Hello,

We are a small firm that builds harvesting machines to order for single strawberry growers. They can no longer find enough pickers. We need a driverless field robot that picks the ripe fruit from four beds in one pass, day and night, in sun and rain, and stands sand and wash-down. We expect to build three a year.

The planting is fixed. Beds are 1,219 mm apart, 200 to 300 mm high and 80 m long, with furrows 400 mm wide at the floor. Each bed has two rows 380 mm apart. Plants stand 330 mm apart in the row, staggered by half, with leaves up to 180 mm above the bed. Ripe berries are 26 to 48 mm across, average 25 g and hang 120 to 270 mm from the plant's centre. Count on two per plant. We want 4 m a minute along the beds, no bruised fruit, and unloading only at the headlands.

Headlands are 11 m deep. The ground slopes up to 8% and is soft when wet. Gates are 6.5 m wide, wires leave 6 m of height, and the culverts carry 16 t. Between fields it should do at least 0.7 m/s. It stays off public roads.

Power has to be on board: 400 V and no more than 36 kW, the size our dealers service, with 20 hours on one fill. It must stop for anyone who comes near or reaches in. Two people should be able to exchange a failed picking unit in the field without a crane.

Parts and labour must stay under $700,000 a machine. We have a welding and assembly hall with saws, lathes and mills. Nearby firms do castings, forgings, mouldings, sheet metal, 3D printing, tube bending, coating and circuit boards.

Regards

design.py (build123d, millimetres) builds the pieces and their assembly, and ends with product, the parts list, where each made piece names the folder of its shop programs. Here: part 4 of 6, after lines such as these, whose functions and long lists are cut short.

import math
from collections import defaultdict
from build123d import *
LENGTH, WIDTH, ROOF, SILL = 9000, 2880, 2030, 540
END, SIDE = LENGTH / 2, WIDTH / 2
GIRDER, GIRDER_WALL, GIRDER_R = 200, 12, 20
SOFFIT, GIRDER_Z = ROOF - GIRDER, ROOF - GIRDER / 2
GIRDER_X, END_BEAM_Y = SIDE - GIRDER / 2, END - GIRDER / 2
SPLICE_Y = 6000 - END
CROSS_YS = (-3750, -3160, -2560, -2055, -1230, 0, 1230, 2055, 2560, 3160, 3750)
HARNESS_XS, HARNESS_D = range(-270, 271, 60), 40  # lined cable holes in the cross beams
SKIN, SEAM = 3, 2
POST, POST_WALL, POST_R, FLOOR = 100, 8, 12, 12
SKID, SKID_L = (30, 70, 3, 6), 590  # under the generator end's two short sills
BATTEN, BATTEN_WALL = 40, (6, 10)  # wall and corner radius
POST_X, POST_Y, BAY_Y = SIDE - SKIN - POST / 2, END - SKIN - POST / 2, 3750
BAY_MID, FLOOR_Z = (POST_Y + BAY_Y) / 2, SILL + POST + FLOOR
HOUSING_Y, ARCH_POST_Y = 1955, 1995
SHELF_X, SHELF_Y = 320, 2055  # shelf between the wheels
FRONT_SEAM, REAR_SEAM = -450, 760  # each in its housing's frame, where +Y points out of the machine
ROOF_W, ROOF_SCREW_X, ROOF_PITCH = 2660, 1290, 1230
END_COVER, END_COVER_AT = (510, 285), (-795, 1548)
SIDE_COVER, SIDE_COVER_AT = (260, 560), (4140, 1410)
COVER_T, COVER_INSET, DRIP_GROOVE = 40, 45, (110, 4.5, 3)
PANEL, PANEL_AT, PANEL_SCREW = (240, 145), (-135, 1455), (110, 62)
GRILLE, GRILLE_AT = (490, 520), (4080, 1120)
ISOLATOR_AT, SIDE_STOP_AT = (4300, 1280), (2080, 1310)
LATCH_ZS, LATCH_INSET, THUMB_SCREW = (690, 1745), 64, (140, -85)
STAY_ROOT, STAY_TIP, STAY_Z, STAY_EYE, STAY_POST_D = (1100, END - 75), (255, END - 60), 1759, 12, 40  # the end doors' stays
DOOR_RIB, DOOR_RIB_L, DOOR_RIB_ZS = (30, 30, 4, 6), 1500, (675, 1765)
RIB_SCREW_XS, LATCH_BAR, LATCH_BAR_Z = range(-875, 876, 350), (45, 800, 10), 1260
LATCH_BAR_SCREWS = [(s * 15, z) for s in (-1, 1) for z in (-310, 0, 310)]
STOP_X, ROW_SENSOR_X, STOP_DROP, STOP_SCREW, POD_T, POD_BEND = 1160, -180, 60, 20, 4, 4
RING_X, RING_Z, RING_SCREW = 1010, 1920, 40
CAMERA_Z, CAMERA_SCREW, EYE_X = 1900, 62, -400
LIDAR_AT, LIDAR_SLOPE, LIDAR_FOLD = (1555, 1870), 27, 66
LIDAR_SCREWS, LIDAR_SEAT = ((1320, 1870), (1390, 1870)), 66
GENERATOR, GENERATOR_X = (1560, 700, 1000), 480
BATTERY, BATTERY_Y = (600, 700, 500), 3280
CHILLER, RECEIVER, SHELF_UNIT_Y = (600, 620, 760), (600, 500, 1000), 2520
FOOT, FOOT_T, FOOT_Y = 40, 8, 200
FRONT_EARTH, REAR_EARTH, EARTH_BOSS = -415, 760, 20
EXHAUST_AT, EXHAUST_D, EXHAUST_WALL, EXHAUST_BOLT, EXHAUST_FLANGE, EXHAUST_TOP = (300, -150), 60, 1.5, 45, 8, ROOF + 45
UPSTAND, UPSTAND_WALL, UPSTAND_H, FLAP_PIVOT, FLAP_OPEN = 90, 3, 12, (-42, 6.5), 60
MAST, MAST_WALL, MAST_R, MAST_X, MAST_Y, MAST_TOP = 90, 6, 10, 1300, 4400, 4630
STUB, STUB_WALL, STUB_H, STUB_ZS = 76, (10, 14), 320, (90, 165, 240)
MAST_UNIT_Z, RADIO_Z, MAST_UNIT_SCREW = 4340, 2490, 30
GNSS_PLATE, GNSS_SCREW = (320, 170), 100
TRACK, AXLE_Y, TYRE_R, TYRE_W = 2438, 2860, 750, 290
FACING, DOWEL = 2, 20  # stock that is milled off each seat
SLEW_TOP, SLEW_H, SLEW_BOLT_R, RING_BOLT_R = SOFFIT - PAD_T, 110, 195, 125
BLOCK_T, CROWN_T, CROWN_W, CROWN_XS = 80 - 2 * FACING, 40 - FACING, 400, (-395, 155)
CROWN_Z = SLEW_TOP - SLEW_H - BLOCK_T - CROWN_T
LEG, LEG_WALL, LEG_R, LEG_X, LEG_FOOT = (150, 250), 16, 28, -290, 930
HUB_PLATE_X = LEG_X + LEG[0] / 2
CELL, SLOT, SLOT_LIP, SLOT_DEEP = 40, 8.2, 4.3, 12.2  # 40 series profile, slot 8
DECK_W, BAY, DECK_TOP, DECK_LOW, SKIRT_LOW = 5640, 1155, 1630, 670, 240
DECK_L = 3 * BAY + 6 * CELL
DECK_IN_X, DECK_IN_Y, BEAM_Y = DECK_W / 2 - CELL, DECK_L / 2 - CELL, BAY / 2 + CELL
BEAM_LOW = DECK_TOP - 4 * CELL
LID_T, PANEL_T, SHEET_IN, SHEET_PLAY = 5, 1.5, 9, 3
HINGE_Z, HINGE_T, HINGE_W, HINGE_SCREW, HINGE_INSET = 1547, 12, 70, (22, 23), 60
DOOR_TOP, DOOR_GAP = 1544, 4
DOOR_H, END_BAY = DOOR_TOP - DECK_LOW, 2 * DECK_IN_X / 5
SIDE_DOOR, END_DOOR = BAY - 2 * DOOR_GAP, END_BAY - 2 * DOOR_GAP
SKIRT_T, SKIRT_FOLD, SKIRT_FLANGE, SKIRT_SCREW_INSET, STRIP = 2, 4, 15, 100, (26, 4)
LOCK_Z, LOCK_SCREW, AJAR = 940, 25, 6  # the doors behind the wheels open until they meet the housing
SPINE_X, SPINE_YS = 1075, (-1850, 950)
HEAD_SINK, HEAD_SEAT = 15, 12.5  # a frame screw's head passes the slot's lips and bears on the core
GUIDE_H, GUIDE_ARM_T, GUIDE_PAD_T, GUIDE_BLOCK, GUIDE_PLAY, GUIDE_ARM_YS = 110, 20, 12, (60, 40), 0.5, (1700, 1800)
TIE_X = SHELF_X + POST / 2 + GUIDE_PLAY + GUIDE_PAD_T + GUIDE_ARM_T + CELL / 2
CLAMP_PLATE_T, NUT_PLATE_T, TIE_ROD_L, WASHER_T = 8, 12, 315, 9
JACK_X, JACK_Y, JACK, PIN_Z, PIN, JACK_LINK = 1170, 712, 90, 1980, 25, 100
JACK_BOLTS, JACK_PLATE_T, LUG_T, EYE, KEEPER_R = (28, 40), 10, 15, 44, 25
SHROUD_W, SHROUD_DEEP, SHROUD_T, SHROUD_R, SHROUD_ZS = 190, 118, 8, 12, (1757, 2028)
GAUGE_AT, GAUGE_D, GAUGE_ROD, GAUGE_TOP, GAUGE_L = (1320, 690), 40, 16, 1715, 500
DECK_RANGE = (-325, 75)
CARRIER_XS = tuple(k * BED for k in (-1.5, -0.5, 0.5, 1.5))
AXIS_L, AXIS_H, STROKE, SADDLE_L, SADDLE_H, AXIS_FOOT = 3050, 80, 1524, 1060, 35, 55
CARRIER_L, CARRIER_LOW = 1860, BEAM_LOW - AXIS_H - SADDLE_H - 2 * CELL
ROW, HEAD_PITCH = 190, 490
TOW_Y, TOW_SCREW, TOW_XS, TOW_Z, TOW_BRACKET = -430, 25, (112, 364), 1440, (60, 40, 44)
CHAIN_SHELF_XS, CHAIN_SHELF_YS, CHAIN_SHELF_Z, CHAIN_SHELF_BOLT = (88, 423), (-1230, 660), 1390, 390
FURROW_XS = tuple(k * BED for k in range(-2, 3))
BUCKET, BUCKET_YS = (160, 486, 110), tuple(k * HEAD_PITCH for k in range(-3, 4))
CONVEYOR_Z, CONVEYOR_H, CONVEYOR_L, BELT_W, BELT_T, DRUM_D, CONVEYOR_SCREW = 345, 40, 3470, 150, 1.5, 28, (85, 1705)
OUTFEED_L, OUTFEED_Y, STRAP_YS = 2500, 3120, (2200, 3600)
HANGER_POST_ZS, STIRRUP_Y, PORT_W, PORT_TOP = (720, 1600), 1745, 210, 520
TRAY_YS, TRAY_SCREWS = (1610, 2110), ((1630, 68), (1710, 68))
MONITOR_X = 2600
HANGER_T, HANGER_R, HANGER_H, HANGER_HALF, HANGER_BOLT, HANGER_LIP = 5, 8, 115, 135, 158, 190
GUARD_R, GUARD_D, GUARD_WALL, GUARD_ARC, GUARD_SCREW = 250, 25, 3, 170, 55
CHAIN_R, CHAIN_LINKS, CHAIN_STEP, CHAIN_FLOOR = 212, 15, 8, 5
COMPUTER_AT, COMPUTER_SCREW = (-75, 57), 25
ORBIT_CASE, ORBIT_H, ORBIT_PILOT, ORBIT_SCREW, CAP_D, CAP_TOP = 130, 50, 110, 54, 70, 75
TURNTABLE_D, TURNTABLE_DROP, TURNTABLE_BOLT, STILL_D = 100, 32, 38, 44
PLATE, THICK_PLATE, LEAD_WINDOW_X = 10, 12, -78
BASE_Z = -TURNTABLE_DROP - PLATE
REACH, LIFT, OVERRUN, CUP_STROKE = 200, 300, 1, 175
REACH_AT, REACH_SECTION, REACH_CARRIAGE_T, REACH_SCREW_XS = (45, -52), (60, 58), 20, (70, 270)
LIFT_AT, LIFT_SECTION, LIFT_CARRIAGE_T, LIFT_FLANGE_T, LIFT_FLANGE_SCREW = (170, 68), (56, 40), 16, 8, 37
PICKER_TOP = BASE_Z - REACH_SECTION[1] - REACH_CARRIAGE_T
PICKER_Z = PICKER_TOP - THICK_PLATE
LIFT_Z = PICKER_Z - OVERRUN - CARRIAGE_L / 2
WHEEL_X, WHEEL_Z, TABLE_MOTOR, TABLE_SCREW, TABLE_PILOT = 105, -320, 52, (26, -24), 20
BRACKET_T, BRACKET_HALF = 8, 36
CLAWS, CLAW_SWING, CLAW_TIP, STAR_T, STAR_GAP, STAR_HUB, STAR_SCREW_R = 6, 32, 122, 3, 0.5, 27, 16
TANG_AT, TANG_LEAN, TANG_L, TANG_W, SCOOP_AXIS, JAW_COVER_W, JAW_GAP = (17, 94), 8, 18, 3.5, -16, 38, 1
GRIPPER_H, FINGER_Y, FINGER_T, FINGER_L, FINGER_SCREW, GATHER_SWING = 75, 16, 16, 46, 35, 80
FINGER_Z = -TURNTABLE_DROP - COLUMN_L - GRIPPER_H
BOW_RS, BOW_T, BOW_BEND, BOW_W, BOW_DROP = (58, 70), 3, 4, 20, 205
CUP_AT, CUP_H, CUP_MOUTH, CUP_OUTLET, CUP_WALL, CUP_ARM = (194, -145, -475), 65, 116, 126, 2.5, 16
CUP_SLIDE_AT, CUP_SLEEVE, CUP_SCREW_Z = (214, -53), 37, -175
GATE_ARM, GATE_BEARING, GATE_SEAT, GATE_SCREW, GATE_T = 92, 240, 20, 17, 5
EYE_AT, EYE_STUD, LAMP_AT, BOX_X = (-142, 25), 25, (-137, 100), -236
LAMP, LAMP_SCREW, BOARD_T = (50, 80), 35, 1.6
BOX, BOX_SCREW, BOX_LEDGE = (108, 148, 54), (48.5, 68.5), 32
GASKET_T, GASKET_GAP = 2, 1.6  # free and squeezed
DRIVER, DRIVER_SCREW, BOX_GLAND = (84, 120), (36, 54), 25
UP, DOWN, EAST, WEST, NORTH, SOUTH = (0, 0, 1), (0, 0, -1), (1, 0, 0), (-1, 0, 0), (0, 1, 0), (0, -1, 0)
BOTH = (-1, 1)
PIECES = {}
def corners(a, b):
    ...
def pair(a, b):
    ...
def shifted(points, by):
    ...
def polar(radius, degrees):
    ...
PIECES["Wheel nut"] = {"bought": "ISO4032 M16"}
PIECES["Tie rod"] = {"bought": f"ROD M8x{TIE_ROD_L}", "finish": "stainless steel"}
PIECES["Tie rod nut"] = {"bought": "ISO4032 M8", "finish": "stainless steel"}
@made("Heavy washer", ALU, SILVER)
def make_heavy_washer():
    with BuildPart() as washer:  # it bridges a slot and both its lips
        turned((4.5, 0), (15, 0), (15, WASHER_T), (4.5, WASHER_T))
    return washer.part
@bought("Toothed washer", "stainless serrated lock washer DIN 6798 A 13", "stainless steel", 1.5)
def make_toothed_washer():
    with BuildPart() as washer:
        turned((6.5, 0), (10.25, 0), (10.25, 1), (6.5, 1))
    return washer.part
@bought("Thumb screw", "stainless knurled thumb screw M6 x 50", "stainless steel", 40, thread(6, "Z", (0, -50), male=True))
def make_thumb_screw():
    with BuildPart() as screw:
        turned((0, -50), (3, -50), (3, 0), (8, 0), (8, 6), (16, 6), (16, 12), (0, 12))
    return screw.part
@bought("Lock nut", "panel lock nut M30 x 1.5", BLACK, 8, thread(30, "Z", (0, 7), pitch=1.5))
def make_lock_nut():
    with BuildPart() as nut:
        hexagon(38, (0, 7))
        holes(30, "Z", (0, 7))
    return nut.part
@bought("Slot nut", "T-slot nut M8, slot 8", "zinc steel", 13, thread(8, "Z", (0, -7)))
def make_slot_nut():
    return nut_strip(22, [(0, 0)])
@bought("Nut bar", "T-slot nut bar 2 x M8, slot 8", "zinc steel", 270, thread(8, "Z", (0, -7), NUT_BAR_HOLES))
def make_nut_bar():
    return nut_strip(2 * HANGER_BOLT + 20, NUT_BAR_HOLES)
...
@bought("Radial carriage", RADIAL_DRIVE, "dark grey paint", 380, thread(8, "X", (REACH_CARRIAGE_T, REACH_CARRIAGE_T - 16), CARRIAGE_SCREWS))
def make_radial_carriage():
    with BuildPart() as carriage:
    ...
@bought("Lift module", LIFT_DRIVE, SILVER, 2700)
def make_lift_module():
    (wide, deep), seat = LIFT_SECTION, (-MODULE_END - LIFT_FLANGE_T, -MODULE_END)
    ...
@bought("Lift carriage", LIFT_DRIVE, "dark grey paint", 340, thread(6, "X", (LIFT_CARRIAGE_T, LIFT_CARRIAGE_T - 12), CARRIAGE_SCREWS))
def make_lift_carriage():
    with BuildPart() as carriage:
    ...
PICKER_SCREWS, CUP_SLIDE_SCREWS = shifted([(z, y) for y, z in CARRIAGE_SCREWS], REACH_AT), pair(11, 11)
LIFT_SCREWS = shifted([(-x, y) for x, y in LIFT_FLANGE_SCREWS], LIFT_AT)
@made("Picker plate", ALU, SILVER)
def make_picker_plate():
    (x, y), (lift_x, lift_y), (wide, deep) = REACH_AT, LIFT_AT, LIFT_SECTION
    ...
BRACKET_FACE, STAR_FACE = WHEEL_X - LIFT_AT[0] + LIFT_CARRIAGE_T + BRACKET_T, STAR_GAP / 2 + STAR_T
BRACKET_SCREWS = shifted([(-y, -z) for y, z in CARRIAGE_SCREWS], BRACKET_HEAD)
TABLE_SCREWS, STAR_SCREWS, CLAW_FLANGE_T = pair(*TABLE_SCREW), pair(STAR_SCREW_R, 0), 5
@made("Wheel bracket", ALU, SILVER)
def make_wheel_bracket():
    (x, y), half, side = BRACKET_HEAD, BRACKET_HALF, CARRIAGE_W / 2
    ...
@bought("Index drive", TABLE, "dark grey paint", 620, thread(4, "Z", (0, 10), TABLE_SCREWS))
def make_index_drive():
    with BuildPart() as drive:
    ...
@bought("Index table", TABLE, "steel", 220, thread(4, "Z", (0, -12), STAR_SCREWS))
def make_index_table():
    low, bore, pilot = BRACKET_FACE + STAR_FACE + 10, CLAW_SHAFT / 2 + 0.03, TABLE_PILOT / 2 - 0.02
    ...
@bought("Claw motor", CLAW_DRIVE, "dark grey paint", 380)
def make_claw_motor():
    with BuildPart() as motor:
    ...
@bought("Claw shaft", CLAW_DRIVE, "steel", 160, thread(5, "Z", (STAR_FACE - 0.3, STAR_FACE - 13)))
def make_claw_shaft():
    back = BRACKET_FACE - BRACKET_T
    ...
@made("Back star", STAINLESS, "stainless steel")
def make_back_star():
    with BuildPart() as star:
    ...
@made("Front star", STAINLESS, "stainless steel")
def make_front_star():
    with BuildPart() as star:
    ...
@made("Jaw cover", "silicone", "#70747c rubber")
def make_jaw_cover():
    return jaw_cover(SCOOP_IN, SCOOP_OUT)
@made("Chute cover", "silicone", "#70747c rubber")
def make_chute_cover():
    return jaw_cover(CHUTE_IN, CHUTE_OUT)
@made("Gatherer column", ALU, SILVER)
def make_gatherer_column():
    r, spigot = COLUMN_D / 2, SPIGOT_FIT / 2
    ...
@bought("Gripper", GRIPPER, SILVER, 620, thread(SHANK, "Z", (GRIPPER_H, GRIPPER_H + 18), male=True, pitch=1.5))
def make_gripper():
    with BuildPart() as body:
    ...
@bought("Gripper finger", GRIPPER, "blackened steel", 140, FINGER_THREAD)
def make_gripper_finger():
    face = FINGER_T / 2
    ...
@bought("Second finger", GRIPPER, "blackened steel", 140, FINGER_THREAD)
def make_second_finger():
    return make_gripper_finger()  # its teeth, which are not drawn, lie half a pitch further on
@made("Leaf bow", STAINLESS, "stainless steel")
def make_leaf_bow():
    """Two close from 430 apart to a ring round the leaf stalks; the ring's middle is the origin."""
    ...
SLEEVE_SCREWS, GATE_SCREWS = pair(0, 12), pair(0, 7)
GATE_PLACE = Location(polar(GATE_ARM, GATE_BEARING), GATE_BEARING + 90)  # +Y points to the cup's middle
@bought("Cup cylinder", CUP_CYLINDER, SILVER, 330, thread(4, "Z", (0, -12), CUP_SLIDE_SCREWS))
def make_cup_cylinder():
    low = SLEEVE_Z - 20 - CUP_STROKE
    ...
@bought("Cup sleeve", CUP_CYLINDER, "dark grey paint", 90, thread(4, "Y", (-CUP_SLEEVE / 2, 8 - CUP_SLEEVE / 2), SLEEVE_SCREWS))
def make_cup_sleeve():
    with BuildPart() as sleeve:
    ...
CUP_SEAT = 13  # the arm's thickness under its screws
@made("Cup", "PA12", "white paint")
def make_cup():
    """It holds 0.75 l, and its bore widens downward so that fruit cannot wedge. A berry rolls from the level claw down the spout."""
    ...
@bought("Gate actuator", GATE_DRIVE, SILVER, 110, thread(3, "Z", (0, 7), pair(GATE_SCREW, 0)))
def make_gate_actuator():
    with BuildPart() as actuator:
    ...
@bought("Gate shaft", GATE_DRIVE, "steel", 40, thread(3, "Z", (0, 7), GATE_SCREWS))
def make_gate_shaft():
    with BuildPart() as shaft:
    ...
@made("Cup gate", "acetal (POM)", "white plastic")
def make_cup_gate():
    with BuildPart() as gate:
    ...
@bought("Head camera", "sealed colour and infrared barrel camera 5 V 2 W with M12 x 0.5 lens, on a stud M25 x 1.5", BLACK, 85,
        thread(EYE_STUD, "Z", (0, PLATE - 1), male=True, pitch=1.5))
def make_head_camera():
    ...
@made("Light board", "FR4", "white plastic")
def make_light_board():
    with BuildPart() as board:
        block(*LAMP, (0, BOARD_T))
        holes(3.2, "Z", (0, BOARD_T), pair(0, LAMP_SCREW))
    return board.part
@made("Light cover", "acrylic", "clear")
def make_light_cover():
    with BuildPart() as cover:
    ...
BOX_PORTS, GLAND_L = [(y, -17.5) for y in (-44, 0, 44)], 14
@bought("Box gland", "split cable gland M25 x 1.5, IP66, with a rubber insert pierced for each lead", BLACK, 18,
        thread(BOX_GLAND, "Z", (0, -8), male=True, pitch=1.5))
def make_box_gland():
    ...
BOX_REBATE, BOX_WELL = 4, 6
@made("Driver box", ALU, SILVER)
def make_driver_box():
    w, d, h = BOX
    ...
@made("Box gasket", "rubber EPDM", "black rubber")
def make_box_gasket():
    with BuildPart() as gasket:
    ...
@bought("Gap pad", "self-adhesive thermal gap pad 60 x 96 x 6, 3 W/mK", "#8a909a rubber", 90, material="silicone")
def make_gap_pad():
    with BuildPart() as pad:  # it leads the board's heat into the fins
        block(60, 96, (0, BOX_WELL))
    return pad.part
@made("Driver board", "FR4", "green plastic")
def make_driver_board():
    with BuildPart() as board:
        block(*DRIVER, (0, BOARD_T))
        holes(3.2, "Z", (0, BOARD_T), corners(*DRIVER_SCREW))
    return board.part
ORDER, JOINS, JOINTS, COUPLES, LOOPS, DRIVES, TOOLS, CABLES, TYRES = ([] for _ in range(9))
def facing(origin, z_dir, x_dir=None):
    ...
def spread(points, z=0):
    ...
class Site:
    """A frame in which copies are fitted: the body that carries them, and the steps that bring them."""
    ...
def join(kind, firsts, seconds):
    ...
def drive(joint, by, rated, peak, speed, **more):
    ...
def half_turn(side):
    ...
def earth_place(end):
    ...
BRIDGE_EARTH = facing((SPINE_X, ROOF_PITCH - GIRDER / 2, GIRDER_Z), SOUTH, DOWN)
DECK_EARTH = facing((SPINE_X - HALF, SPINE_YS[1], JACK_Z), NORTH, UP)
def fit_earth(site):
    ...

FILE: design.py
def weld_frame(shop):
    """The frame is MIG welded, then drilled, painted and given its cable liners."""
    def lay_girder(s, way):
        line = shop.at(half_turn(s) * Pos(GIRDER_X, 0, GIRDER_Z))
        lengths = line.put("Long girder", way=way), line.put("Short girder", way=EAST)
        join("weld", *lengths)  # full-strength butt weld, ground flush
        return lambda y: lengths[s * y > SPLICE_Y]

    girders = {1: lay_girder(1, None)}
    cross = dict(zip(CROSS_YS, shop.put("Cross beam", [Pos(0, y, GIRDER_Z) for y in CROSS_YS], WEST)))
    girders[-1] = lay_girder(-1, EAST)
    for y, beam in cross.items():
        join("weld", beam, [girders[s](y) for s in BOTH])
    for end in BOTH:
        site = shop.at(half_turn(end))
        beam = site.put("End beam", Pos(0, END_BEAM_Y, GIRDER_Z), NORTH, 250)
        join("weld", beam, [girders[s](end * END) for s in BOTH])
        join("weld", site.put("Mast stub", [Pos(s * MAST_X, MAST_Y + 1, ROOF) for s in BOTH], UP), beam)
        join("weld", site.put("Stay post", Pos(-end * STAY_ROOT[0], STAY_ROOT[1], STAY_Z), DOWN), beam)
        if end < 0:
            join("weld", site.put("Lifting eye", Pos(EYE_X, END_BEAM_Y, ROOF) * Rot(0, 0, 90), UP), beam)
        outer, inner = [], []
        for s in BOTH:
            above = girders[s * end](end * END)
            pad = site.put("Slew pad", Pos(s * TRACK / 2, AXLE_Y, SLEW_TOP) * half_turn(s), DOWN)
            join("weld", pad, [above, cross[end * CROSS_YS[-2]], cross[end * CROSS_YS[-3]]])
            jack = site.at(Pos(s * JACK_X, JACK_Y, PIN_Z) * half_turn(s))
            bracket = jack.put("Jack bracket", facing((SHROUD_X, 0, 0), WEST, SOUTH), WEST)
            join("weld", bracket, girders[s * end](0))
            join("weld", jack.put("Jack lug", [Pos(0, y, 0) * Plane.XZ.location for y in (EYE / 2 + LUG_T, -EYE / 2)], WEST, 120), bracket)
            join("weld", site.put("Arch post", Pos(s * (SIDE - SKIN - BATTEN / 2), ARCH_POST_Y, SILL) * half_turn(s), DOWN), above)
            outer.append(site.put("Cage post", Pos(s * POST_X, POST_Y, SILL) * Rot(0, 0, 45 - 45 * s), DOWN))
            inner.append(site.put("Cage post", Pos(s * POST_X, BAY_Y, SILL) * Rot(0, 0, 225 + 45 * s), DOWN))
            join("weld", [outer[-1], inner[-1]], above)
            join("weld", outer[-1], beam)
            sill = site.put("Short sill", Pos(s * POST_X, BAY_MID, SILL + POST / 2) * half_turn(s), DOWN, 150)
            join("weld", sill, [outer[-1], inner[-1]])
            if end < 0:
                join("weld", site.put("Sill skid", Pos(s * POST_X, BAY_MID, SILL - SKID[0] / 2), DOWN), sill)
        sills = site.put("Long sill", [Pos(0, y, SILL + POST / 2) for y in (POST_Y, BAY_Y)], DOWN, 150)
        header = site.put("Header", Pos(0, END - SKIN - BATTEN / 2, SOFFIT - BATTEN / 2), NORTH)
        join("weld", [sills[0], header], outer)
        join("weld", sills[1], inner)
        floor = site.put("Rear floor" if end > 0 else "Front floor", Pos(0, BAY_MID, SILL + POST), NORTH, 800)
        join("weld", floor, [*sills, site.put("Earth boss", earth_place(end), UP)])
        seam = site.put("Seam post", Pos(REAR_SEAM if end > 0 else FRONT_SEAM, END - SKIN - BATTEN / 2, SILL + POST), NORTH)
        join("weld", seam, [sills[0], header])
        rails = site.put("Shelf rail", [Pos(s * SHELF_X, SHELF_Y - POST / 2, SILL + POST / 2) for s in BOTH], SOUTH)
        join("weld", rails, sills[1])
        for s, rail in zip(BOTH, rails):
            join("weld", site.put("Shelf post", Pos(s * SHELF_X, SHELF_Y, SILL + POST), SOUTH, 200), [rail, cross[end * SHELF_Y]])
        join("weld", site.put("Shelf", Pos(0, AXLE_Y, SILL + POST), UP), rails)
    join("weld", shop.put("Earth boss", BRIDGE_EARTH, SOUTH), cross[ROOF_PITCH])
    for y, beam in cross.items():
        join("glue", shop.put("Cable liner", [Pos(x, y, GIRDER_Z) for x in HARNESS_XS], SOUTH, GIRDER + 10), beam)


def fit_plant(site, end):
    fit_earth(site.at(earth_place(end) * Pos(0, 0, EARTH_BOSS)))
    shelf = (("Battery", BATTERY_Y), ("Chiller" if end > 0 else "Air receiver", SHELF_UNIT_Y))
    units = [(name, size, (x, BAY_MID), NORTH, 800) for name, size, x in (REAR_PLANT if end > 0 else FRONT_PLANT)]
    for name, size, at, way, travel in units + [(name, BATTERY, (0, y), EAST, 1800) for name, y in shelf]:
        site.put(name, Pos(*at, FLOOR_Z), way, travel)
        site.screws("Bolt M12x20", UP, FLOOR_Z + FOOT_T, shifted(feet(size), at), 600)
    if end < 0:
        generator = site.at(Pos(GENERATOR_X, BAY_MID, FLOOR_Z))
        generator.put("Radiator duct", way=EAST, travel=200)
        generator.screws("Button screw M6x12", EAST, GENERATOR[0] / 2 + 3, DUCT_SCREWS)
        outlet = generator.at(Pos(*EXHAUST_AT, GENERATOR[2]))
        bench = outlet.bench()
        join("weld", bench.put("Exhaust flange"), bench.put("Exhaust pipe", Pos(0, 0, EXHAUST_FLANGE), UP))  # TIG
        outlet.bring("exhaust", bench, UP, 400)
        outlet.screws("Bolt M8x20", UP, EXHAUST_FLANGE, EXHAUST_BOLTS)


def fit_dowels(site, length, z, points, seat):
    name = f"Dowel {DOWEL}x{length}"
    PIECES[name] = {"bought": f"ISO2338 {DOWEL}x{length}"}
    join("press", site.put(name, spread(points, z), DOWN, length + 5), seat)


def fit_corner(site, tag):
    steer = site.joint(f"steer {tag}", "hinge", (0, 0, SLEW_TOP - 60), UP, (-90, 90))
    slew = site.step([site.copy("Slew housing", Pos(0, 0, SLEW_TOP)), steer.copy("Slew ring", Pos(0, 0, SLEW_TOP))], DOWN, 150)
    fit_dowels(site, 40, SLEW_TOP - 20, SLEW_DOWELS, slew[0])
    site.screws("Cap screw M16x40", DOWN, SLEW_TOP - 20, SLEW_BOLTS)
    drive(steer.body, slew, 3500, 7000, 15, brake=True)
    axle, bench = Pos(0, 0, TYRE_R) * Plane.YZ.location, steer.bench()
    leg = bench.put("Leg", Pos(LEG_X, 0, LEG_FOOT))
    join("weld", [bench.put("Leg crown", Pos(0, 0, CROWN_Z), UP), bench.put("Hub plate", axle * Pos(0, 0, HUB_PLATE_X), EAST)], leg)
    steer.put("Steering block", Pos(0, 0, CROWN_Z + CROWN_T), DOWN, 100)
    steer.bring(f"leg {tag}", bench, DOWN, 100)
    fit_dowels(steer, 140, CROWN_Z, RING_DOWELS, slew[1])
    steer.screws("Cap screw M16x150", DOWN, CROWN_Z, RING_BOLTS)
    steer.screws("Cap screw M16x70", DOWN, CROWN_Z, CROWN_BOLTS)
    wheel = steer.joint(f"wheel {tag}", "hinge", (0, 0, TYRE_R), EAST)
    hub = site.step([steer.copy("Hub motor", axle), wheel.copy("Wheel hub", axle)], EAST, 800)
    steer.screws("Cap screw M16x70", WEST, HUB_PLATE_X, shifted(SPINDLE_BOLTS, (0, TYRE_R)), 450)
    drive(wheel.body, hub, 5400, 11000, 60, brake=True)  # all four pull 29 kN, 0.22 of the weight
    TYRES.append([wheel.body, site.step([wheel.copy("Rim", axle), wheel.copy("Tyre", axle)], EAST, 400)[1]])
    wheel.at(axle).put("Wheel nut", spread(WHEEL_STUDS, DISC_Z + DISC_T), UP, 40)


def fit_stud_unit(face, piece, point, sheet=SKIN):
    """A unit with an M30 stud, through a sheet whose outer face is z = 0."""
    face.put(piece, Pos(*point), UP, 30)
    face.put("Lock nut", Pos(*point, -sheet - 7), DOWN, 20)


def fit_end_door(site, piece, seam, side):
    """It hangs on the corner post, and opens once its two latches are turned and the lashing ring above it is lifted."""
    name, outward = piece.replace("skin", "door").lower(), facing((0, END, 0), NORTH, WEST)
    hinge, latches = (side * FLAG_X, FLAG_Y), [f"{name} latch {k}" for k in (1, 2)]
    door = site.joint(name, "hinge", (*hinge, FLAG_Z), (0, 0, -side), (0, 90), holds_by="hand", after=dict.fromkeys([*latches, f"{name} ring"], 90))
    bench = door.bench()
    root, tip = (Vector(side * x, y, STAY_Z) for x, y in (STAY_ROOT, STAY_TIP))
    ribs = bench.put("Cabinet rib" if piece == "Cabinet skin" else "Door rib", [Pos((seam + side * POST_X) / 2, END - SKIN - DOOR_RIB[0] / 2, z) for z in DOOR_RIB_ZS])
    join("weld", bench.put("Stay lug", Pos(tip), SOUTH), ribs[1])
    skin = bench.put(piece, Plane.XZ.offset(-END).location, NORTH)
    bar = bench.at(outward * Pos(-seam - side * LATCH_INSET, LATCH_BAR_Z))
    bar.put("Latch bar", Pos(0, 0, -SKIN - LATCH_BAR[2]), DOWN)
    bar.screws("Button screw M6x12", UP, 0, LATCH_BAR_SCREWS)
    if piece == "Cabinet skin":
        bench.screws("Button screw M5x10", NORTH, END, RIB_SCREWS)
    else:
        join("weld", ribs, skin)
        panel = bench.at(outward * Pos(-PANEL_AT[0], PANEL_AT[1]))
        panel.clinch(skin, 5, -SKIN, corners(*PANEL_SCREW))
        panel.put("Generator panel", way=UP)
        panel.screws("Button screw M5x12", UP, 6, corners(*PANEL_SCREW))
    for latch, z in zip(latches, LATCH_ZS):
        seat = bench.at(outward * Pos(-seam - side * LATCH_INSET, z) * half_turn(side))
        handle = seat.joint(latch, "hinge", (0, 0, 0), (0, 0, side), (0, 90), holds_by="hand")
        seat.step([seat.copy("Panel latch"), handle.copy("Latch handle")], UP, 50)
        seat.put("Lock nut", Pos(0, 0, -SKIN - 7), DOWN, 45)
        handle.put("Latch tongue", way=DOWN, travel=20)
        handle.screws("Button screw M6x12", DOWN, TONGUE_Z - 4)
    site.bring(name + " leaf", bench, NORTH, 100)
    site.steer((side * 32, 0, 0), (0, 100, 0))  # the tongues slide behind the post
    place = Pos(*hinge, FLAG_Z) * Rot(0, 90 - 90 * side, 0)
    fixed, moving = site.step([site.copy("Post flag", place), door.copy("Door flag", place)], NORTH, 50)
    join("weld", moving, skin)
    join("weld", fixed, site.find("Cage post", side * POST_X, POST_Y, SILL))
    line = site.at(facing(root, UP, tip - root) * Pos(0, 0, -0.2 - STAY_EYE / 2))
    tube = line.joint(f"{name} stay", "hinge", (0, 0, 0), UP)  # the door limits its swing
    rod = tube.joint(f"{name} stay rod", "slide", (STAY_BORE[1], 0, 0), EAST)
    site.step([tube.copy("Stay tube"), rod.copy("Stay rod")], DOWN, 10)
    through_roof = ((0, -200, 0), (0, 0, 400))
    site.steer(*through_roof)
    for part, at, aside in ((site, root, side * 55), (door, tip, -side * 55)):
        part.put("Stay pivot", facing(at, DOWN))
        site.steer((0, 0, -25), (aside, 0, 0), (0, 0, 60), *through_roof)
    LOOPS.append({"between": [rod.body, name], "at": line.point(STAY_L, 0, 0), "axis": line.way(UP)})
    return name


def fit_skins(site, end):
    site.put("Junction box", Pos(0, END - GIRDER, GIRDER_Z) * Rot(0, 0, -90), SOUTH)
    site.screws("Button screw M8x55", SOUTH, END - GIRDER - 40, shifted(pair(HALF, HALF), (0, GIRDER_Z)))
    seam = REAR_SEAM if end > 0 else FRONT_SEAM
    for s in BOTH:
        out, bench = (s, 0, 0), site.bench()
        piece = {(1, 1): "Side skin", (1, -1): "Hinge skin", (-1, 1): "Radiator skin", (-1, -1): "Service skin"}[end, s]
        skin = bench.put(piece, Plane.YZ.offset(s * (SIDE - SKIN / 2) - SKIN / 2).location)
        face = bench.at(facing((s * SIDE, 0, 0), out, (0, s, 0)))
        seen = lambda point: (s * point[0], point[1])
        fit_stud_unit(face, "Stop button", seen(SIDE_STOP_AT))
        if piece == "Radiator skin":
            screws = shifted(GRILLE_SCREWS, seen(GRILLE_AT))
            face.clinch(face.put("Grille", Pos(*seen(GRILLE_AT), -2 * SKIN), DOWN), 5, -2 * SKIN, screws)
            face.put("Grille frame", Pos(*seen(GRILLE_AT)), UP)
            face.screws("Button screw M5x12", UP, SKIN, screws)
        if piece == "Service skin":
            fit_stud_unit(face, "Isolator", seen(ISOLATOR_AT))
            screws = shifted(COVER_SCREWS, seen(SIDE_COVER_AT))
            face.clinch(skin, 5, -SKIN, screws)
            face.put("Side cover", Pos(*seen(SIDE_COVER_AT)), UP)
            face.screws("Button screw M5x45", UP, COVER_T, screws)
        site.bring(f"side skin {end} {s}", bench, out, 100)
        site.screws("Button screw M6x12", out, s * SIDE, SIDE_SCREWS)
    face, bench = site.at(facing((0, END, 0), NORTH, WEST)), site.bench()
    filler = Pos(-END_COVER_AT[0], END_COVER_AT[1])
    skin = bench.put("Compressor skin" if end > 0 else "Tank skin", Plane.XZ.offset(-END).location)
    if end < 0:
        Site(face.frame * filler, site.body, bench.steps).clinch(skin, 6, -SKIN, THUMB_SCREWS)
    site.bring(skin.lower(), bench, NORTH, 60)
    site.screws("Button screw M6x12", NORTH, END, end_screws(seam, end))
    if end < 0:
        face.put("Filler cover", filler, UP)
        face.at(filler).put("Thumb screw", spread(THUMB_SCREWS, COVER_T), UP)
    door = fit_end_door(site, "Cabinet skin" if end > 0 else "Generator skin", seam, -end)
    for s in BOTH:
        seat = face.at(Pos(s * RING_X, RING_Z))
        ring = seat.joint(f"{door if s == end else skin[:-2].lower()} ring", "hinge", (0, *RING_PIVOT), WEST, (0, 90), holds_by="hand")
        seat.step([seat.copy("Ring bracket"), ring.copy("Lashing ring", Pos(0, *RING_PIVOT))], UP, 60)
    face.screws("Bolt M12x25", UP, 10, RING_SCREWS)
    face.put("End camera", Pos(0, CAMERA_Z), UP)
    face.screws("Button screw M6x16", UP, 6, CAMERA_SCREWS)
    for s, piece in zip(BOTH, ("Left lidar bracket", "Right lidar bracket")):
        root, bench = Pos(s * LIDAR_AT[0], LIDAR_AT[1]), face.bench()
        bench.put(piece, root)
        shelf = bench.at(root * lidar_shelf(s) * Pos(0, -LIDAR_SEAT))
        shelf.put("Lidar", way=UP)
        shelf.screws("Button screw M6x12", DOWN, -LIDAR_T, pair(25, 0))
        face.bring(f"lidar {end} {s}", bench, UP, 60)
        face.screws("Button screw M6x16", UP, LIDAR_T, [(s * x, z) for x, z in LIDAR_SCREWS])
    for x, piece in zip(POD_XS, ("Stop button", "Stop button", "Bed sensor")):
        pod = site.at(Pos(x, POST_Y, SILL))
        pod.put("Pod bracket", way=DOWN)
        pod.screws("Button screw M6x12", DOWN, -POD_T, pair(STOP_SCREW, 0))
        fit_stud_unit(pod.at(facing((0, POST / 2, 0), NORTH, WEST)), piece, (0, -STOP_DROP), POD_T)
    for piece, y, screws, thickness in ROOFING:
        roof = site.at(Pos(0, y, ROOF))
        bench = roof.bench()
        plate = bench.put("Generator roof" if (piece, end) == ("End roof", -1) else piece)
        if piece == "Mid roof":
            bench.clinch(plate, 6, 0, HATCH_SCREWS)
        if (piece, end) == ("End roof", -1):
            join("weld", bench.put("Roof upstand", Pos(*ROOF_EXHAUST, SKIN), UP), plate)
        if piece == "End roof":
            bench.put("Roof grommet", spread(ROOF_GLANDS), UP, 15)
        roof.bring(plate.lower(), bench, UP, 60)
        roof.screws("Button screw M8x16" if thickness == SKIN else "Button screw M8x25", UP, thickness, screws)
        if piece == "Mid roof":
            roof.put("Roof hatch", spread(HATCHES, SKIN), UP)
            roof.screws("Button screw M6x16", UP, SKIN + 6, HATCH_SCREWS)
    if end < 0:
        mouth = site.at(Pos(GENERATOR_X, BAY_MID) * Pos(*EXHAUST_AT, EXHAUST_TOP))
        collar = mouth.put("Storm collar", way=UP)
        flap = mouth.joint("rain flap", "hinge", (FLAP_PIVOT[0], 0, FLAP_PIVOT[1]), SOUTH, (0, FLAP_OPEN), holds_by="load")
        join("clamp", [collar, mouth.step([mouth.copy("Rain cap band"), flap.copy("Rain flap")], UP, 30)[0]], "Exhaust pipe-1")


# For each post (end, side): its units by the turn from the outward face, and the heights of its ties.
MAST_UNITS = {(-1, 1): {180: "Dome antenna"}, (-1, -1): {180: "Tube antenna"},
              (1, -1): {0: "Whip antenna", 90: "Stack light"}, (1, 1): {180: "Whip antenna", -90: "Dome antenna"}}
POST_TIES = {(-1, 1): range(2500, 4300, 350), (-1, -1): (3930, 4080, 4270), (1, -1): (2390, 4010, 4250), (1, 1): range(2500, 4300, 350)}
BAR_TIES = [s * x for s in BOTH for x in range(250, 1250, 315)]


def fit_mast(site, end):
    bench, bar_z = site.bench(), MAST_TOP - MAST / 2
    bar = bench.put("Mast bar", Pos(0, MAST_Y, bar_z))
    join("weld", bench.put("Antenna plate", Pos(0, MAST_Y, MAST_TOP), UP), bar)
    posts = {s: bench.put("Mast post", Pos(s * MAST_X, MAST_Y, ROOF), (s, 0, 0)) for s in BOTH}
    for s in BOTH:
        cap = "Camera cap" if (end, s) == (-1, 1) else "Mast cap"
        join("weld", [bar, bench.put(cap, Pos(s * MAST_X, MAST_Y, MAST_TOP), UP)], posts[s])
    site.bring(f"mast {end}", bench, UP, STUB_H + 30)
    site.put("Satellite antenna", Pos(0, MAST_Y, MAST_TOP + 10), UP)
    site.screws("Button screw M6x12", UP, MAST_TOP + 14, shifted(pair(GNSS_SCREW, 0), (0, MAST_Y)))
    ties = [site.copy("Cable tie", Pos(x, MAST_Y, bar_z) * Rot(0, 90, 0)) for x in BAR_TIES]
    join("tie", ties, bar)  # the ties are drawn round the steel alone; they also pass round the leads
    for s in BOTH:
        post = site.at(Pos(s * MAST_X, MAST_Y))
        post.screws("Bolt M10x20", NORTH, MAST / 2, [(0, ROOF + z) for z in STUB_ZS])
        for turn, piece in {0: "Stack light", **MAST_UNITS[end, s]}.items():
            foot = post.at(Rot(0, 0, turn) * Pos(0, MAST / 2, MAST_UNIT_Z))
            foot.put(piece, way=NORTH)
            foot.screws("Button screw M6x12", NORTH, 4, MAST_SCREWS)
        bands = [post.copy("Cable tie", Pos(0, 0, z)) for z in POST_TIES[end, s]]
        if (end, s) == (1, -1):
            post.put("Link radio", Pos(0, MAST / 2, RADIO_Z), NORTH)
            post.screws("Button screw M6x12", NORTH, MAST / 2 + 4, shifted(MAST_SCREWS, (0, RADIO_Z)))
        if (end, s) == (-1, 1):
            post.put("Mast camera", Pos(0, 0, MAST_TOP + CAMERA_CAP_T), UP)
        join("tie", bands, posts[s])
        ties += bands
    site.steps.append({"put": ties, "in_place": "tied"})


def fit_star(site, piece, cover, side):
    bench = site.bench()
    star = bench.put(piece, Pos(0, 0, side * (STAR_GAP + STAR_T) / 2 - STAR_T / 2))
    for k in range(CLAWS):
        jaw = bench.at(Rot(0, 0, 360 * k / CLAWS) * Rot(0, 90 - 90 * side, 0))
        join("glue", jaw.put(cover, way=(*polar(1, 90 + TANG_LEAN), 0), travel=TANG_L + 4), star)  # primer and food-grade silicone adhesive
    site.bring(star.lower(), bench, UP, 45)
    return star


def fit_wheel(axle, n):
    """The claws' angle counts from the wheel, which turns half as far the other way while they open."""
    wheel = axle.joint(f"index {n}", "hinge", (0, 0, -24), UP)
    claw = wheel.joint(f"claw {n}", "hinge", (0, 0, -15), DOWN, (0, CLAW_SWING))
    bench, back = axle.bench(), BRACKET_FACE - BRACKET_T
    bench.put("Wheel bracket", Pos(0, 0, back))
    drive(wheel.body, bench.step([axle.copy("Index drive", Pos(0, 0, BRACKET_FACE)), wheel.copy("Index table", Pos(0, 0, -STAR_FACE))], UP, 70), 2, 3.5, 300)
    drive(claw.body, bench.step([axle.copy("Claw motor", Pos(0, 0, back)), claw.copy("Claw shaft")], DOWN, 80), 0.3, 0.45, 300, **{"with": wheel.body})
    bench.screws("Cap screw M4x20", DOWN, back - CLAW_FLANGE_T, TABLE_SCREWS)
    axle.bring(f"wheel drives {n}", bench, UP, 100)
    axle.screws("Button screw M6x16", UP, BRACKET_FACE, BRACKET_SCREWS)
    TOOLS.append({"on": fit_star(wheel, "Back star", "Jaw cover", -1), "at": wheel.point(0, 18 - CLAW_TIP, 0), "payload_kg": 0.36})
    wheel.screws("Cap screw M4x12", UP, -STAR_GAP / 2, STAR_SCREWS)
    fit_star(claw, "Front star", "Chute cover", 1)
    claw.screws("Button screw M5x12", UP, STAR_FACE)


def fit_cup(site, n):
    slide = site.at(Pos(*CUP_SLIDE_AT, PICKER_Z))
    cup = site.joint(f"cup {n}", "slide", (*CUP_SLIDE_AT, CUP_SCREW_Z), DOWN, (0, CUP_STROKE))
    drive(cup.body, site.step([slide.copy("Cup cylinder"), cup.copy("Cup sleeve", Pos(*CUP_SLIDE_AT, CUP_SCREW_Z))], DOWN, 30), 80, 120, 300)
    slide.screws("Cap screw M4x20", UP, THICK_PLATE, CUP_SLIDE_SCREWS)
    bench = cup.at(Pos(*CUP_AT)).bench()
    TOOLS.append({"on": bench.put("Cup"), "at": bench.point(0, 0, CUP_H / 2), "payload_kg": 0.36})
    seat = bench.at(GATE_PLACE)
    gate = seat.joint(f"gate {n}", "hinge", (0, 0, GATE_SEAT + 10), DOWN, (0, 90))
    drive(gate.body, seat.step([seat.copy("Gate actuator", Pos(0, 0, GATE_SEAT)), gate.copy("Gate shaft", Pos(0, 0, -0.5))], UP, 70), 0.5, 0.7, 300)
    seat.screws("Cap screw M3x10", DOWN, GATE_SEAT - 5, pair(GATE_SCREW, 0))
    gate.put("Cup gate", Pos(0, 0, -0.5 - GATE_T), DOWN, 20)
    gate.screws("Cap screw M3x10", DOWN, -0.5 - GATE_T, GATE_SCREWS)
    cup.bring(f"cup and gate {n}", bench, SOUTH, 60)
    cup.screws("Cap screw M4x20", SOUTH, CUP_SLIDE_AT[1] - CUP_SLEEVE / 2 - CUP_SEAT, shifted(SLEEVE_SCREWS, (CUP_SLIDE_AT[0], CUP_SCREW_Z)))


def fit_picker(site, n):
    site.put("Picker plate", Pos(0, 0, PICKER_Z))
    lift = site.joint(f"lift {n}", "slide", (LIFT_AT[0] + 18, LIFT_AT[1], LIFT_Z), DOWN, (0, LIFT))
    drive(lift.body, site.step([site.copy("Lift module", LIFT_PLACE), lift.copy("Lift carriage", LIFT_PLACE)], NORTH, 80), 80, 135, 600, brake=True)
    site.screws("Cap screw M6x20", UP, PICKER_TOP + LIFT_FLANGE_T, LIFT_SCREWS)
    fit_wheel(lift.at(facing((WHEEL_X, 0, WHEEL_Z), WEST, SOUTH)), n)
    fit_cup(site, n)


def fit_gatherer(site, n):
    bench = site.bench()
    bench.put("Gatherer column", Pos(0, 0, -TURNTABLE_DROP))
    sides = [bench.at(half_turn(s) * Pos(0, FINGER_Y, FINGER_Z)).joint(name, "hinge", (0, 0, 0), EAST, span)
             for s, name, span in ((1, f"gatherer {n}", (0, GATHER_SWING)), (-1, f"second bow {n}", None))]
    unit = bench.step([bench.copy("Gripper", Pos(0, 0, FINGER_Z)), sides[0].copy("Gripper finger"), sides[1].copy("Second finger")], DOWN, 30)
    drive(sides[0].body, unit[:2], 1.6, 1.9, 120)
    COUPLES.append({"follows": sides[1].body, "drive": sides[0].body, "ratio": 1, "between": unit[:0:-1], "unit": True})
    for side in sides:
        side.put("Leaf bow", Pos(0, -FINGER_Y, -BOW_DROP), NORTH, 20)
        side.screws("Button screw M6x12", NORTH, FINGER_T / 2 + BOW_T, [(0, -FINGER_SCREW)])
    site.bring(f"leaf gatherer {n}", bench, DOWN, 220)
    site.screws("Cap screw M8x60", UP, CAP_TOP)


def fit_hanger(site, orbit):
    site.put("Hanger")
    drive(orbit.body, site.step([site.copy("Orbit drive"), orbit.copy("Turntable")], UP, 50), 28, 80, 180, brake=True)
    site.screws("Button screw M8x16", DOWN, 0, ORBIT_SCREWS)
    site.put("Cable chain", Pos(0, 0, HANGER_T), UP)
    site.put("Guard", Pos(0, 0, HANGER_T + CHAIN_FLOOR + GUARD_D / 2), UP)
    site.screws("Button screw M5x35", UP, HANGER_T + CHAIN_FLOOR + GUARD_D, GUARD_SCREWS)
    site.put("Vision computer", Pos(COMPUTER_AT[0], HANGER_HALF, COMPUTER_AT[1]) * Rot(0, 0, 180), NORTH)
    site.screws("Cap screw M4x50", NORTH, HANGER_HALF + 45, shifted(pair(COMPUTER_SCREW, 0), COMPUTER_AT))


def fit_vision(site, plate, n):
    site.put("Head camera", spread(EYES, BASE_Z), DOWN)
    for piece in ("Light board", "Light cover"):  # the boards on insulating thermal tape, their covers bedded in silicone
        join("glue", site.put(piece, [at * Rot(180, 0, 0) for at in spread(LAMPS, BASE_Z)], DOWN, 20), plate)
    bench = site.at(Pos(BOX_X, 0, BASE_Z)).bench()
    box = bench.put("Driver box")
    join("glue", bench.put("Gap pad", Pos(0, 0, -BOX_LEDGE - BOX_WELL), UP, 45), box)
    bench.put("Driver board", Pos(0, 0, -BOX_LEDGE), UP, 40)
    bench.screws("Cap screw M3x8", UP, BOARD_T - BOX_LEDGE, pair(*DRIVER_SCREW))
    bench.put("Box gland", [facing((BOX[0] / 2, *port), EAST, NORTH) for port in BOX_PORTS], EAST, 15)
    bench.put("Box gasket", Pos(0, 0, -GASKET_GAP), UP, 10)
    site.bring(f"drivers {n}", bench, DOWN, 70)
    site.screws("Cap screw M4x20", UP, BASE_Z + PLATE, BOX_SCREWS)

def fit_head(site, n, side, along):
    bench = site.bench()
    orbit = bench.joint(f"orbit {n}", "hinge", (0, 0, 10), UP, (-180, 180))
    fit_hanger(bench, orbit)
    base = orbit.bench()
    plate = base.put("Base plate", Pos(0, 0, BASE_Z))
    reach = orbit.joint(f"reach {n}", "slide", (*REACH_AT, PICKER_TOP + REACH_CARRIAGE_T + 18), EAST, (0, REACH))
    drive(reach.body, base.step([base.copy("Radial module", REACH_PLACE), reach.copy("Radial carriage", REACH_PLACE)], DOWN, 30), 80, 135, 600)
    base.screws("Cap screw M6x20", UP, BASE_Z + PLATE, REACH_SCREWS)
    fit_vision(base, plate, n)
    orbit.bring(f"base {n}", base, DOWN, 40)
    orbit.screws("Cap screw M8x20", DOWN, BASE_Z, TURNTABLE_BOLTS)
    picker = reach.bench()
    fit_picker(picker, n)
    reach.bring(f"picker {n}", picker, DOWN, 160)
    reach.screws("Button screw M8x25", DOWN, PICKER_Z, PICKER_SCREWS)
    fit_gatherer(bench, n)
    site.bring(f"head {n}", bench, DOWN, 100)
    site.screws("Cap screw M8x16", DOWN, HANGER_H - HANGER_T, HANGER_BOLTS)
    wire_head(site, n, side, along)


ALONG = Rot(0, 0, 90)
HEAD_SEATS = [(s, s * k * HEAD_PITCH) for s in BOTH for k in (-1.5, 0.5)]  # the row's side and the place along the carrier


def toward_shelf(x):
    """A carrier's frame, with +X toward its chain shelf, which lies on the side of the jacks."""
    return Pos(x, 0) * half_turn(math.copysign(1, x * (JACK_X - abs(x))))


def fit_carrier(deck, x, c):
    site, saddle_z = deck.at(Pos(x, 0)), CARRIER_LOW + 2 * CELL
    slide = site.joint(f"carrier {c}", "slide", (0, 0, BEAM_LOW - AXIS_H - 11), NORTH, (-STROKE / 2, STROKE / 2))
    drive(slide.body, site.step([site.copy("Belt axis", Pos(0, 0, BEAM_LOW)), slide.copy("Saddle", Pos(0, 0, saddle_z))], DOWN, 60), 600, 1800, 1500, brake=True)
    site.screws("Cap screw M8x20", DOWN, BEAM_LOW - 9, AXIS_BOLTS)
    shelf, carrier = deck.at(toward_shelf(x)), deck.at(toward_shelf(x), slide.body)
    bench = carrier.bench()
    bench.put("Tow arm", Pos(0, 0, TOW_Z))
    bench.put("Chain bracket", Pos(TOW_XS[0], TOW_Y, TOW_Z) * Rot(180, 0, 0), DOWN)
    bench.screws("Button screw M6x16", UP, TOW_Z + HANGER_T, shifted(BRACKET_HOLES, (TOW_XS[0], TOW_Y)))
    carrier.bring(f"tow arm {c}", bench, EAST, 60)
    carrier.screws("Button screw M6x16", EAST, SADDLE_HALF + HANGER_T, shifted(TOW_SCREWS, (0, saddle_z)))
    bench = shelf.bench()
    bench.put("Chain shelf", Pos(0, 0, CHAIN_SHELF_Z))
    bench.put("Chain bracket", Pos(TOW_XS[1], TOW_Y, CHAIN_SHELF_Z), WEST, 300)
    bench.screws("Button screw M6x16", DOWN, CHAIN_SHELF_Z - HANGER_T, shifted(BRACKET_HOLES, (TOW_XS[1], TOW_Y)))
    shelf.bring(f"chain shelf {c}", bench, DOWN, 100)
    shelf.screws("Cap screw M8x16", DOWN, BEAM_LOW - HANGER_T, CHAIN_SHELF_BOLTS)
    beam = carrier.at(Pos(0, 0, CARRIER_LOW + CELL) * ALONG)
    bench, bars = beam.bench(), [Pos(y, -s * HALF, SLOT_LIP - CELL) * Rot(180, 0, 0) for s, y in HEAD_SEATS]
    bench.put("Carrier beam")
    for s in BOTH:  # two slide in from each end
        bench.put("Nut bar", [at for at in bars if s * at.position.X > 0], (s, 0, 0), CARRIER_L / 2)
    beam.bring(f"carrier beam {c}", bench, DOWN, 100)
    carrier.washered("Cap screw M8x100", DOWN, CARRIER_LOW, SADDLE_BOLTS)
    for s, piece in zip(BOTH, ("Junction box", "Valve island")):  # their sockets face along the beam
        beam.put(piece, half_turn(-s) * Pos(-CARRIER_L / 2 - CELL, 0, 0), (s, 0, 0))
        beam.screws("Button screw M8x55", (s, 0, 0), s * (CARRIER_L / 2 + CELL), pair(HALF, HALF))
    for k, (s, y) in enumerate(HEAD_SEATS):
        fit_head(carrier.at(Pos(s * ROW, y, CARRIER_LOW - HANGER_H) * half_turn(s)), 4 * c + k - 3, s, y)


def fit_conveyor(site, name, frame, loop, length):
    """The site lies under the conveyor's middle. Gives the belt."""
    axle = (0, DRUM_INSET - length / 2, DRUM_Z)
    drum = site.joint(name, "hinge", axle, WEST)
    unit = site.step([site.copy(frame), drum.copy("Conveyor drum", Pos(*axle)), site.copy(loop)], UP, 40)
    drive(name, unit[:2], 4, 8, 400)
    return unit[2]


def fit_furrow(site, k):
    for s in BOTH:
        end = site.at(half_turn(s))
        end.put("Hanger post", facing((0, DECK_IN_Y - HALF, sum(HANGER_POST_ZS) / 2), NORTH, UP), SOUTH)
        end.washered("Cap screw M8x60", SOUTH, DECK_IN_Y - CELL, shifted(pair(HALF, 0), (0, POST_BOLT_Z)))
        end.put("Stirrup", Pos(0, 0, CONVEYOR_Z), DOWN)
        end.screws("Button screw M8x25", DOWN, HANGER_POST_ZS[0] - HANGER_T, shifted(pair(HALF, 0), (0, DECK_IN_Y - HALF)))
    loop = fit_conveyor(site.at(Pos(0, 0, CONVEYOR_Z)), f"conveyor {k}", "Conveyor", "Conveyor belt", CONVEYOR_L)
    site.screws("Button screw M6x16", DOWN, CONVEYOR_Z - HANGER_T, corners(*CONVEYOR_SCREW))
    if abs(FURROW_XS[k - 1]) == TRACK / 2:
        site.put("Runoff tray", Pos(0, 0, CONVEYOR_Z), NORTH, 260)
        for s in BOTH:
            site.screws("Button screw M6x16", (s, 0, 0), s * (CONVEYOR_HALF + HANGER_T), shifted(TRAY_SCREWS, (0, CONVEYOR_Z)))
    join("rests", site.put("Bucket", [Pos(0, y, CONVEYOR_Z + CONVEYOR_H) for y in BUCKET_YS], NORTH, DECK_L), loop)


def fit_outfeed(shop):
    bench = shop.at(Pos(0, OUTFEED_Y, CONVEYOR_Z)).bench()
    fit_conveyor(bench, "outfeed", "Outfeed conveyor", "Outfeed belt", OUTFEED_L)
    bench.put("Outfeed strap", [Pos(0, y - OUTFEED_Y, 0) for y in STRAP_YS], DOWN, 200)
    bench.screws("Button screw M6x16", DOWN, -HANGER_T, OUTFEED_SCREWS)
    shop.bring("outfeed conveyor", bench, DOWN, 100)
    shop.screws("Button screw M8x16", DOWN, SILL - HANGER_T, [(s * SHELF_X, y) for s in BOTH for y in STRAP_YS])


def fit_door(site, kind, width, name, skirt_piece, swing, lock_x=None, lock_on=None, **more):
    """The site's X is the hinge line, and its Y points outward. A door that opens wide has a guard lock beside it; without a swing it is a fixed panel."""
    door = site.on(name) if swing else site
    bench, middle, top = door.bench(), -HINGE_T - HALF, DOOR_TOP - HINGE_Z
    low, centre, inside, stile_xs = top - DOOR_H, top - DOOR_H / 2, middle - HALF, [s * (width / 2 - HALF) for s in BOTH]
    sill = bench.put(f"{kind} door sill", Pos(0, middle, low + HALF))
    bench.put("Door stile", [Pos(x, middle, centre) * Rot(0, 90, 0) for x in stile_xs], UP)
    bench.screws("Button screw M8x45", DOWN, low + HEAD_SEAT, [(x, middle) for x in stile_xs])
    panel = bench.put(f"{kind} door panel", Pos(0, middle + (SLOT - PANEL_T) / 2 - 0.1, centre) * Plane.XZ.location, UP, DOOR_H)
    join("glue", panel, [sill, bench.put(f"{kind} door rail", Pos(0, middle, top - HALF), UP)])  # bedded in silicone
    bench.screws("Button screw M8x45", UP, top - HEAD_SEAT, [(x, middle) for x in stile_xs])
    hem = bench.at(Pos(0, middle, low))
    hem.put(skirt_piece, way=DOWN, travel=20)
    hem.put(f"{kind} skirt strip", Pos(0, 0, -SKIRT_T - STRIP[1]), SOUTH)
    hem.screws("Button screw M6x35", DOWN, -SKIRT_T - STRIP[1], skirt_screws(width))
    on_inside = lambda x: facing((x, inside, LOCK_Z - HINGE_Z), SOUTH, (-x, 0, 0))
    if lock_x:
        strike = bench.at(on_inside(math.copysign(stile_xs[1], lock_x)))
        strike.put("Lock strike", way=UP)
        strike.screws("Button screw M6x35", UP, 4, pair(0, LOCK_SCREW))
    site.bring(name + " leaf", bench, NORTH, 250)
    if swing:
        for x in hinge_places(width):
            hinge = site.step([site.copy("Fixed leaf", Pos(x, 0, 0)), door.copy("Door leaf", Pos(x, 0, 0))], NORTH, 20)
        site.joint(name, "hinge", (0, 0, 0), EAST, (0, swing), holds_by=hinge, **more)
    else:
        site.put("Panel tie", [facing((x, -HINGE_T, 0), NORTH, EAST) for x in hinge_places(width)], NORTH, 20)
    for part, s in zip((door, site), BOTH):
        part.screws("Button screw M6x35", NORTH, -HINGE_T / 2, [(x, s * HINGE_SCREW[1]) for x in hinge_screws(width)])
    if lock_x:
        lock = site.at(on_inside(lock_x), lock_on)
        lock.put("Guard lock", way=UP)
        lock.screws("Button screw M6x35", UP, 6, pair(0, LOCK_SCREW), 65)


DECK_BOX = facing((2150, BEAM_Y + CELL, BEAM_LOW + 2 * CELL), UP, NORTH)  # for guard locks, conveyors and a camera


def fit_jack_pin(site):
    pin = site.at(Pos(0, EYE / 2 + LUG_T, 0) * Plane.XZ.location)
    pin.put("Jack pin", way=DOWN, travel=SHROUD_W)
    pin.screws("Cap screw M8x20", DOWN, -PIN_HEAD[1], [(-KEEPER_R, 0)])


def fit_guide(site, front):
    """The site lies on a tie beam's inner face, beside a shelf post. The tie beam is set to the posts in its slots before it is tightened."""
    face = GUIDE_ARM_T + GUIDE_PAD_T
    site.put("Guide arm", way=EAST, travel=500)
    site.washered("Cap screw M8x65", DOWN, -CELL, shifted(GUIDE_ARM_BOLTS, (-SHELF_Y, 0)))
    site.put("Guide pad", Pos(0, 0, GUIDE_ARM_T), EAST, 200)
    if front:
        site.put("Guide block", spread(pair(GUIDE_PITCH, 0), face + GUIDE_BLOCK[0] / 2), UP, 110)
    top, round_post = face + GUIDE_BLOCK[0] * front, ((0, 0, 150), (250, 0, 0), (0, 500 * site.way(NORTH)[2], 0))
    site.put("Heavy washer", spread(GUIDE_SCREWS, top))
    site.steer(*round_post)
    site.screws("Cap screw M8x100" if front else "Cap screw M8x40", UP, top + WASHER_T, GUIDE_SCREWS)
    site.steer(*round_post)


def fit_deck(shop):
    deck = shop.joint("deck", "slide", (JACK_X, JACK_Y, JACK_Z), UP, DECK_RANGE).bench()
    nut_z, rail_z, lid_z, upright = DECK_TOP - SLOT_LIP, DECK_TOP - CELL, DECK_TOP - HALF - (SLOT - LID_T) / 2, facing((0, 0, 0), WEST, UP)
    tie_bolts = [(s * TIE_X, y) for s in BOTH for y in TIE_BOLT_YS]
    beams = deck.put("Deck beam", [Pos(0, s * BEAM_Y, BEAM_LOW + 2 * CELL) for s in BOTH])
    deck.put("Spine", [Pos(s * SPINE_X, sum(SPINE_YS) / 2, JACK_Z) * ALONG for s in BOTH], UP)
    deck.put("Clamp plate", spread(corners(SPINE_X, BEAM_Y), DECK_TOP + 3 * CELL), UP)
    deck.put("Nut plate", spread(corners(SPINE_X, BEAM_Y), BEAM_LOW - NUT_PLATE_T), DOWN)
    deck.put("Tie beam", [Pos(s * TIE_X, 0, JACK_Z) * ALONG for s in BOTH], UP)
    ends = deck.put("End rail", [half_turn(s) * Pos(0, RAIL_OUT_Y, rail_z) for s in BOTH], DOWN)
    monitors = pair(MONITOR_X, BEAM_Y + HALF)
    under = spread([(x + u, y) for x in CARRIER_XS for u, y in AXIS_BOLTS] + monitors) + [toward_shelf(x) * at for x in CARRIER_XS for at in spread(CHAIN_SHELF_BOLTS)]
    nuts = spread(tie_bolts, nut_z) + [at * Pos(0, 0, BEAM_LOW + SLOT_LIP) * Rot(180, 0, 0) for at in under]
    nuts += [half_turn(s) * DECK_BOX * facing((-SLOT_LIP, *p), EAST, NORTH) for s in BOTH for p in pair(HALF, HALF)]
    nuts += [facing((x + u, t * (DECK_IN_Y + SLOT_LIP), POST_BOLT_Z), (0, -t, 0), EAST) for x in FURROW_XS for u, t in corners(HALF, 1)]
    for s in BOTH:
        deck.put("Slot nut", [at for at in nuts if s * at.position.X > 0], (s, 0, 0), DECK_IN_X)
    rods = [(s * SPINE_X + x, y) for s in BOTH for y, x in SPINE_BOLTS]
    deck.put("Tie rod", spread(rods, BEAM_LOW - NUT_PLATE_T + TIE_ROD_L), UP, TIE_ROD_L)
    deck.put("Tie rod nut", spread(rods, DECK_TOP + 3 * CELL + CLAMP_PLATE_T), UP, 20)
    deck.washered("Cap screw M8x140", UP, DECK_TOP + 3 * CELL, tie_bolts)
    fit_earth(deck.at(DECK_EARTH))
    halves = []
    for s in BOTH:
        out, flip = (s, 0, 0), Rot(0, 90 - 90 * s, 0)
        box = deck.at(half_turn(s) * DECK_BOX)
        box.put("Junction box", way=EAST)
        box.washered("Cap screw M8x60", EAST, CELL, pair(HALF, HALF))
        lids = deck.put("Middle lid", [Pos(0, 0, lid_z) * flip], out, DECK_W / 2)
        lids += deck.put("Outer lid", [Pos(0, t * 2 * BEAM_Y, lid_z) * Rot(90 - 90 * t, 0, 0) * flip for t in BOTH], out, DECK_W / 2)
        halves.append(lids)
        side = deck.at(half_turn(s))
        for t, lid, beam, end in zip(BOTH, lids[1:], beams, ends):  # each lid is bedded in silicone all round
            join("glue", lid, [beam, end, deck.put("Jack boot", Pos(s * JACK_X, t * JACK_Y, lid_z + LID_T / 2) * half_turn(s), out)])
        join("glue", lids[0], beams)
        join("glue", lids, side.put("Side rail", Pos(RAIL_OUT_X, 0, rail_z) * ALONG, EAST))
        deck.put("Lid grommet", [Pos(s * CONDUIT_X, t * CONDUIT_Y, lid_z - LID_T / 2) for t in BOTH], UP, 15)
        side.put("Side post", [Pos(RAIL_OUT_X, t * BEAM_Y, DECK_LOW + SIDE_POST_L / 2) * upright for t in BOTH], EAST)
        side.put("Corner post", [Pos(RAIL_OUT_X, t * RAIL_OUT_Y, DECK_LOW + CORNER_POST_L / 2) * Rot(0, 0, 45 * t - 45) * upright for t in BOTH], EAST)
        cores = [p for t in BOTH for p in shifted(BEAM_CORES, (t * BEAM_Y, BEAM_LOW + 2 * CELL))]
        side.screws("Button screw M8x45", EAST, DECK_W / 2 - HEAD_SEAT, cores + [(t * RAIL_OUT_Y, rail_z - t * HALF) for t in BOTH])
        for t in BOTH:
            side.screws("Button screw M8x45", (0, t, 0), t * (DECK_L / 2 - HEAD_SEAT), [(RAIL_OUT_X, rail_z + t * HALF)])
            gauge = deck.at(Pos(s * GAUGE_AT[0], t * GAUGE_AT[1], GAUGE_TOP))
            rod = gauge.step([gauge.on(shop.body).copy("Gauge rod"), gauge.copy("Gauge tube")], UP, GAUGE_L)[0]
            gauge.put("Lock nut", Pos(0, 0, GAUGE_SEAT - LID_T - 7), DOWN, GAUGE_L + GAUGE_SEAT)
            join("magnet", rod, shop.find("Long girder", s * GIRDER_X, 0, GIRDER_Z))
            seat = deck.at(Pos(s * JACK_X, t * JACK_Y, JACK_Z) * half_turn(s))
            hung, back = seat.on(shop.body), JACK_FACE - 2 * CELL - JACK_PLATE_T
            jack = seat.step([hung.copy("Jack ram"), seat.copy("Jack body")], DOWN, 500)
            seat.put("Crush sleeve", [facing((JACK_FACE, *p), WEST) for p in corners(*JACK_BOLTS)], WEST, 2 * CELL + 5)
            seat.put("Jack plate", Plane.YZ.offset(back).location, WEST)
            seat.screws("Cap screw M12x110", WEST, back, corners(*JACK_BOLTS))
            hung.put("Jack link", Pos(0, 0, PIN_Z - JACK_Z), UP, 80)
            fit_jack_pin(hung.at(Pos(0, 0, RAM_PIN)))
    for left, right in zip(*halves):
        join("glue", left, right)  # the butt joint is sealed
    drive(deck.body, jack, 40000, 60000, 30, brake=True)  # four jacks run in step; one is named, with the force of all
    deck.put("Deck camera", [half_turn(s) * Pos(*monitors[0], BEAM_LOW) for s in BOTH], DOWN)
    deck.screws("Cap screw M8x20", DOWN, BEAM_LOW - 9, monitors)
    for k, x in enumerate(FURROW_XS, 1):
        fit_furrow(deck.at(Pos(x, 0)), k)
    for s, end in zip(BOTH, ("front", "rear")):
        inner = ("Tray skirt", "Port skirt", "Tray skirt") if s > 0 else ("End skirt",) * 3
        sheets, lock_x = ("Right end skirt", *inner, "Left end skirt"), END_BAY / 2 + DOOR_GAP + HALF
        doors = {3: dict(swing=0),  # an outer door's lock sits on the door beside it, which it frees too
                 2: dict(swing=AJAR, after={f"{end} door 1": 90}), 1: dict(swing=180, lock_x=lock_x, lock_on=f"{end} door 2"),
                 4: dict(swing=AJAR, after={f"{end} door 5": 90}), 5: dict(swing=180, lock_x=-lock_x, lock_on=f"{end} door 4")}
        for k, words in doors.items():
            fit_door(deck.at(half_turn(s) * Pos(END_DOOR_XS[k - 1], DECK_L / 2 + HINGE_T, HINGE_Z)), "End", END_DOOR, f"{end} door {k}", sheets[k - 1], **words)
    for s, side in zip(BOTH, ("left", "right")):
        for k, (y, sheet) in enumerate(zip(SIDE_DOOR_YS, ("Right side skirt", "Side skirt", "Left side skirt")), 1):
            hinge_line = deck.at(Rot(0, 0, -90 * s) * Pos(y, DECK_W / 2 + HINGE_T, HINGE_Z))
            fit_door(hinge_line, "Side", SIDE_DOOR, f"{side} door {k}", sheet, 180, (BAY / 2 + HALF) * (-1 if y > 0 else 1))
    for c, x in enumerate(CARRIER_XS, 1):
        fit_carrier(deck, x, c)
    shop.bring("picking deck", deck, DOWN, 300)
    for s, t in corners(1, 1):
        fit_jack_pin(shop.at(Pos(s * JACK_X, t * JACK_Y, PIN_Z) * half_turn(s)))
        fit_guide(shop.at(facing((s * (TIE_X - HALF), t * SHELF_Y, JACK_Z), (-s, 0, 0), (0, t, 0)), deck.body), t < 0)
    fit_earth(shop.at(BRIDGE_EARTH * Pos(0, 0, EARTH_BOSS)))
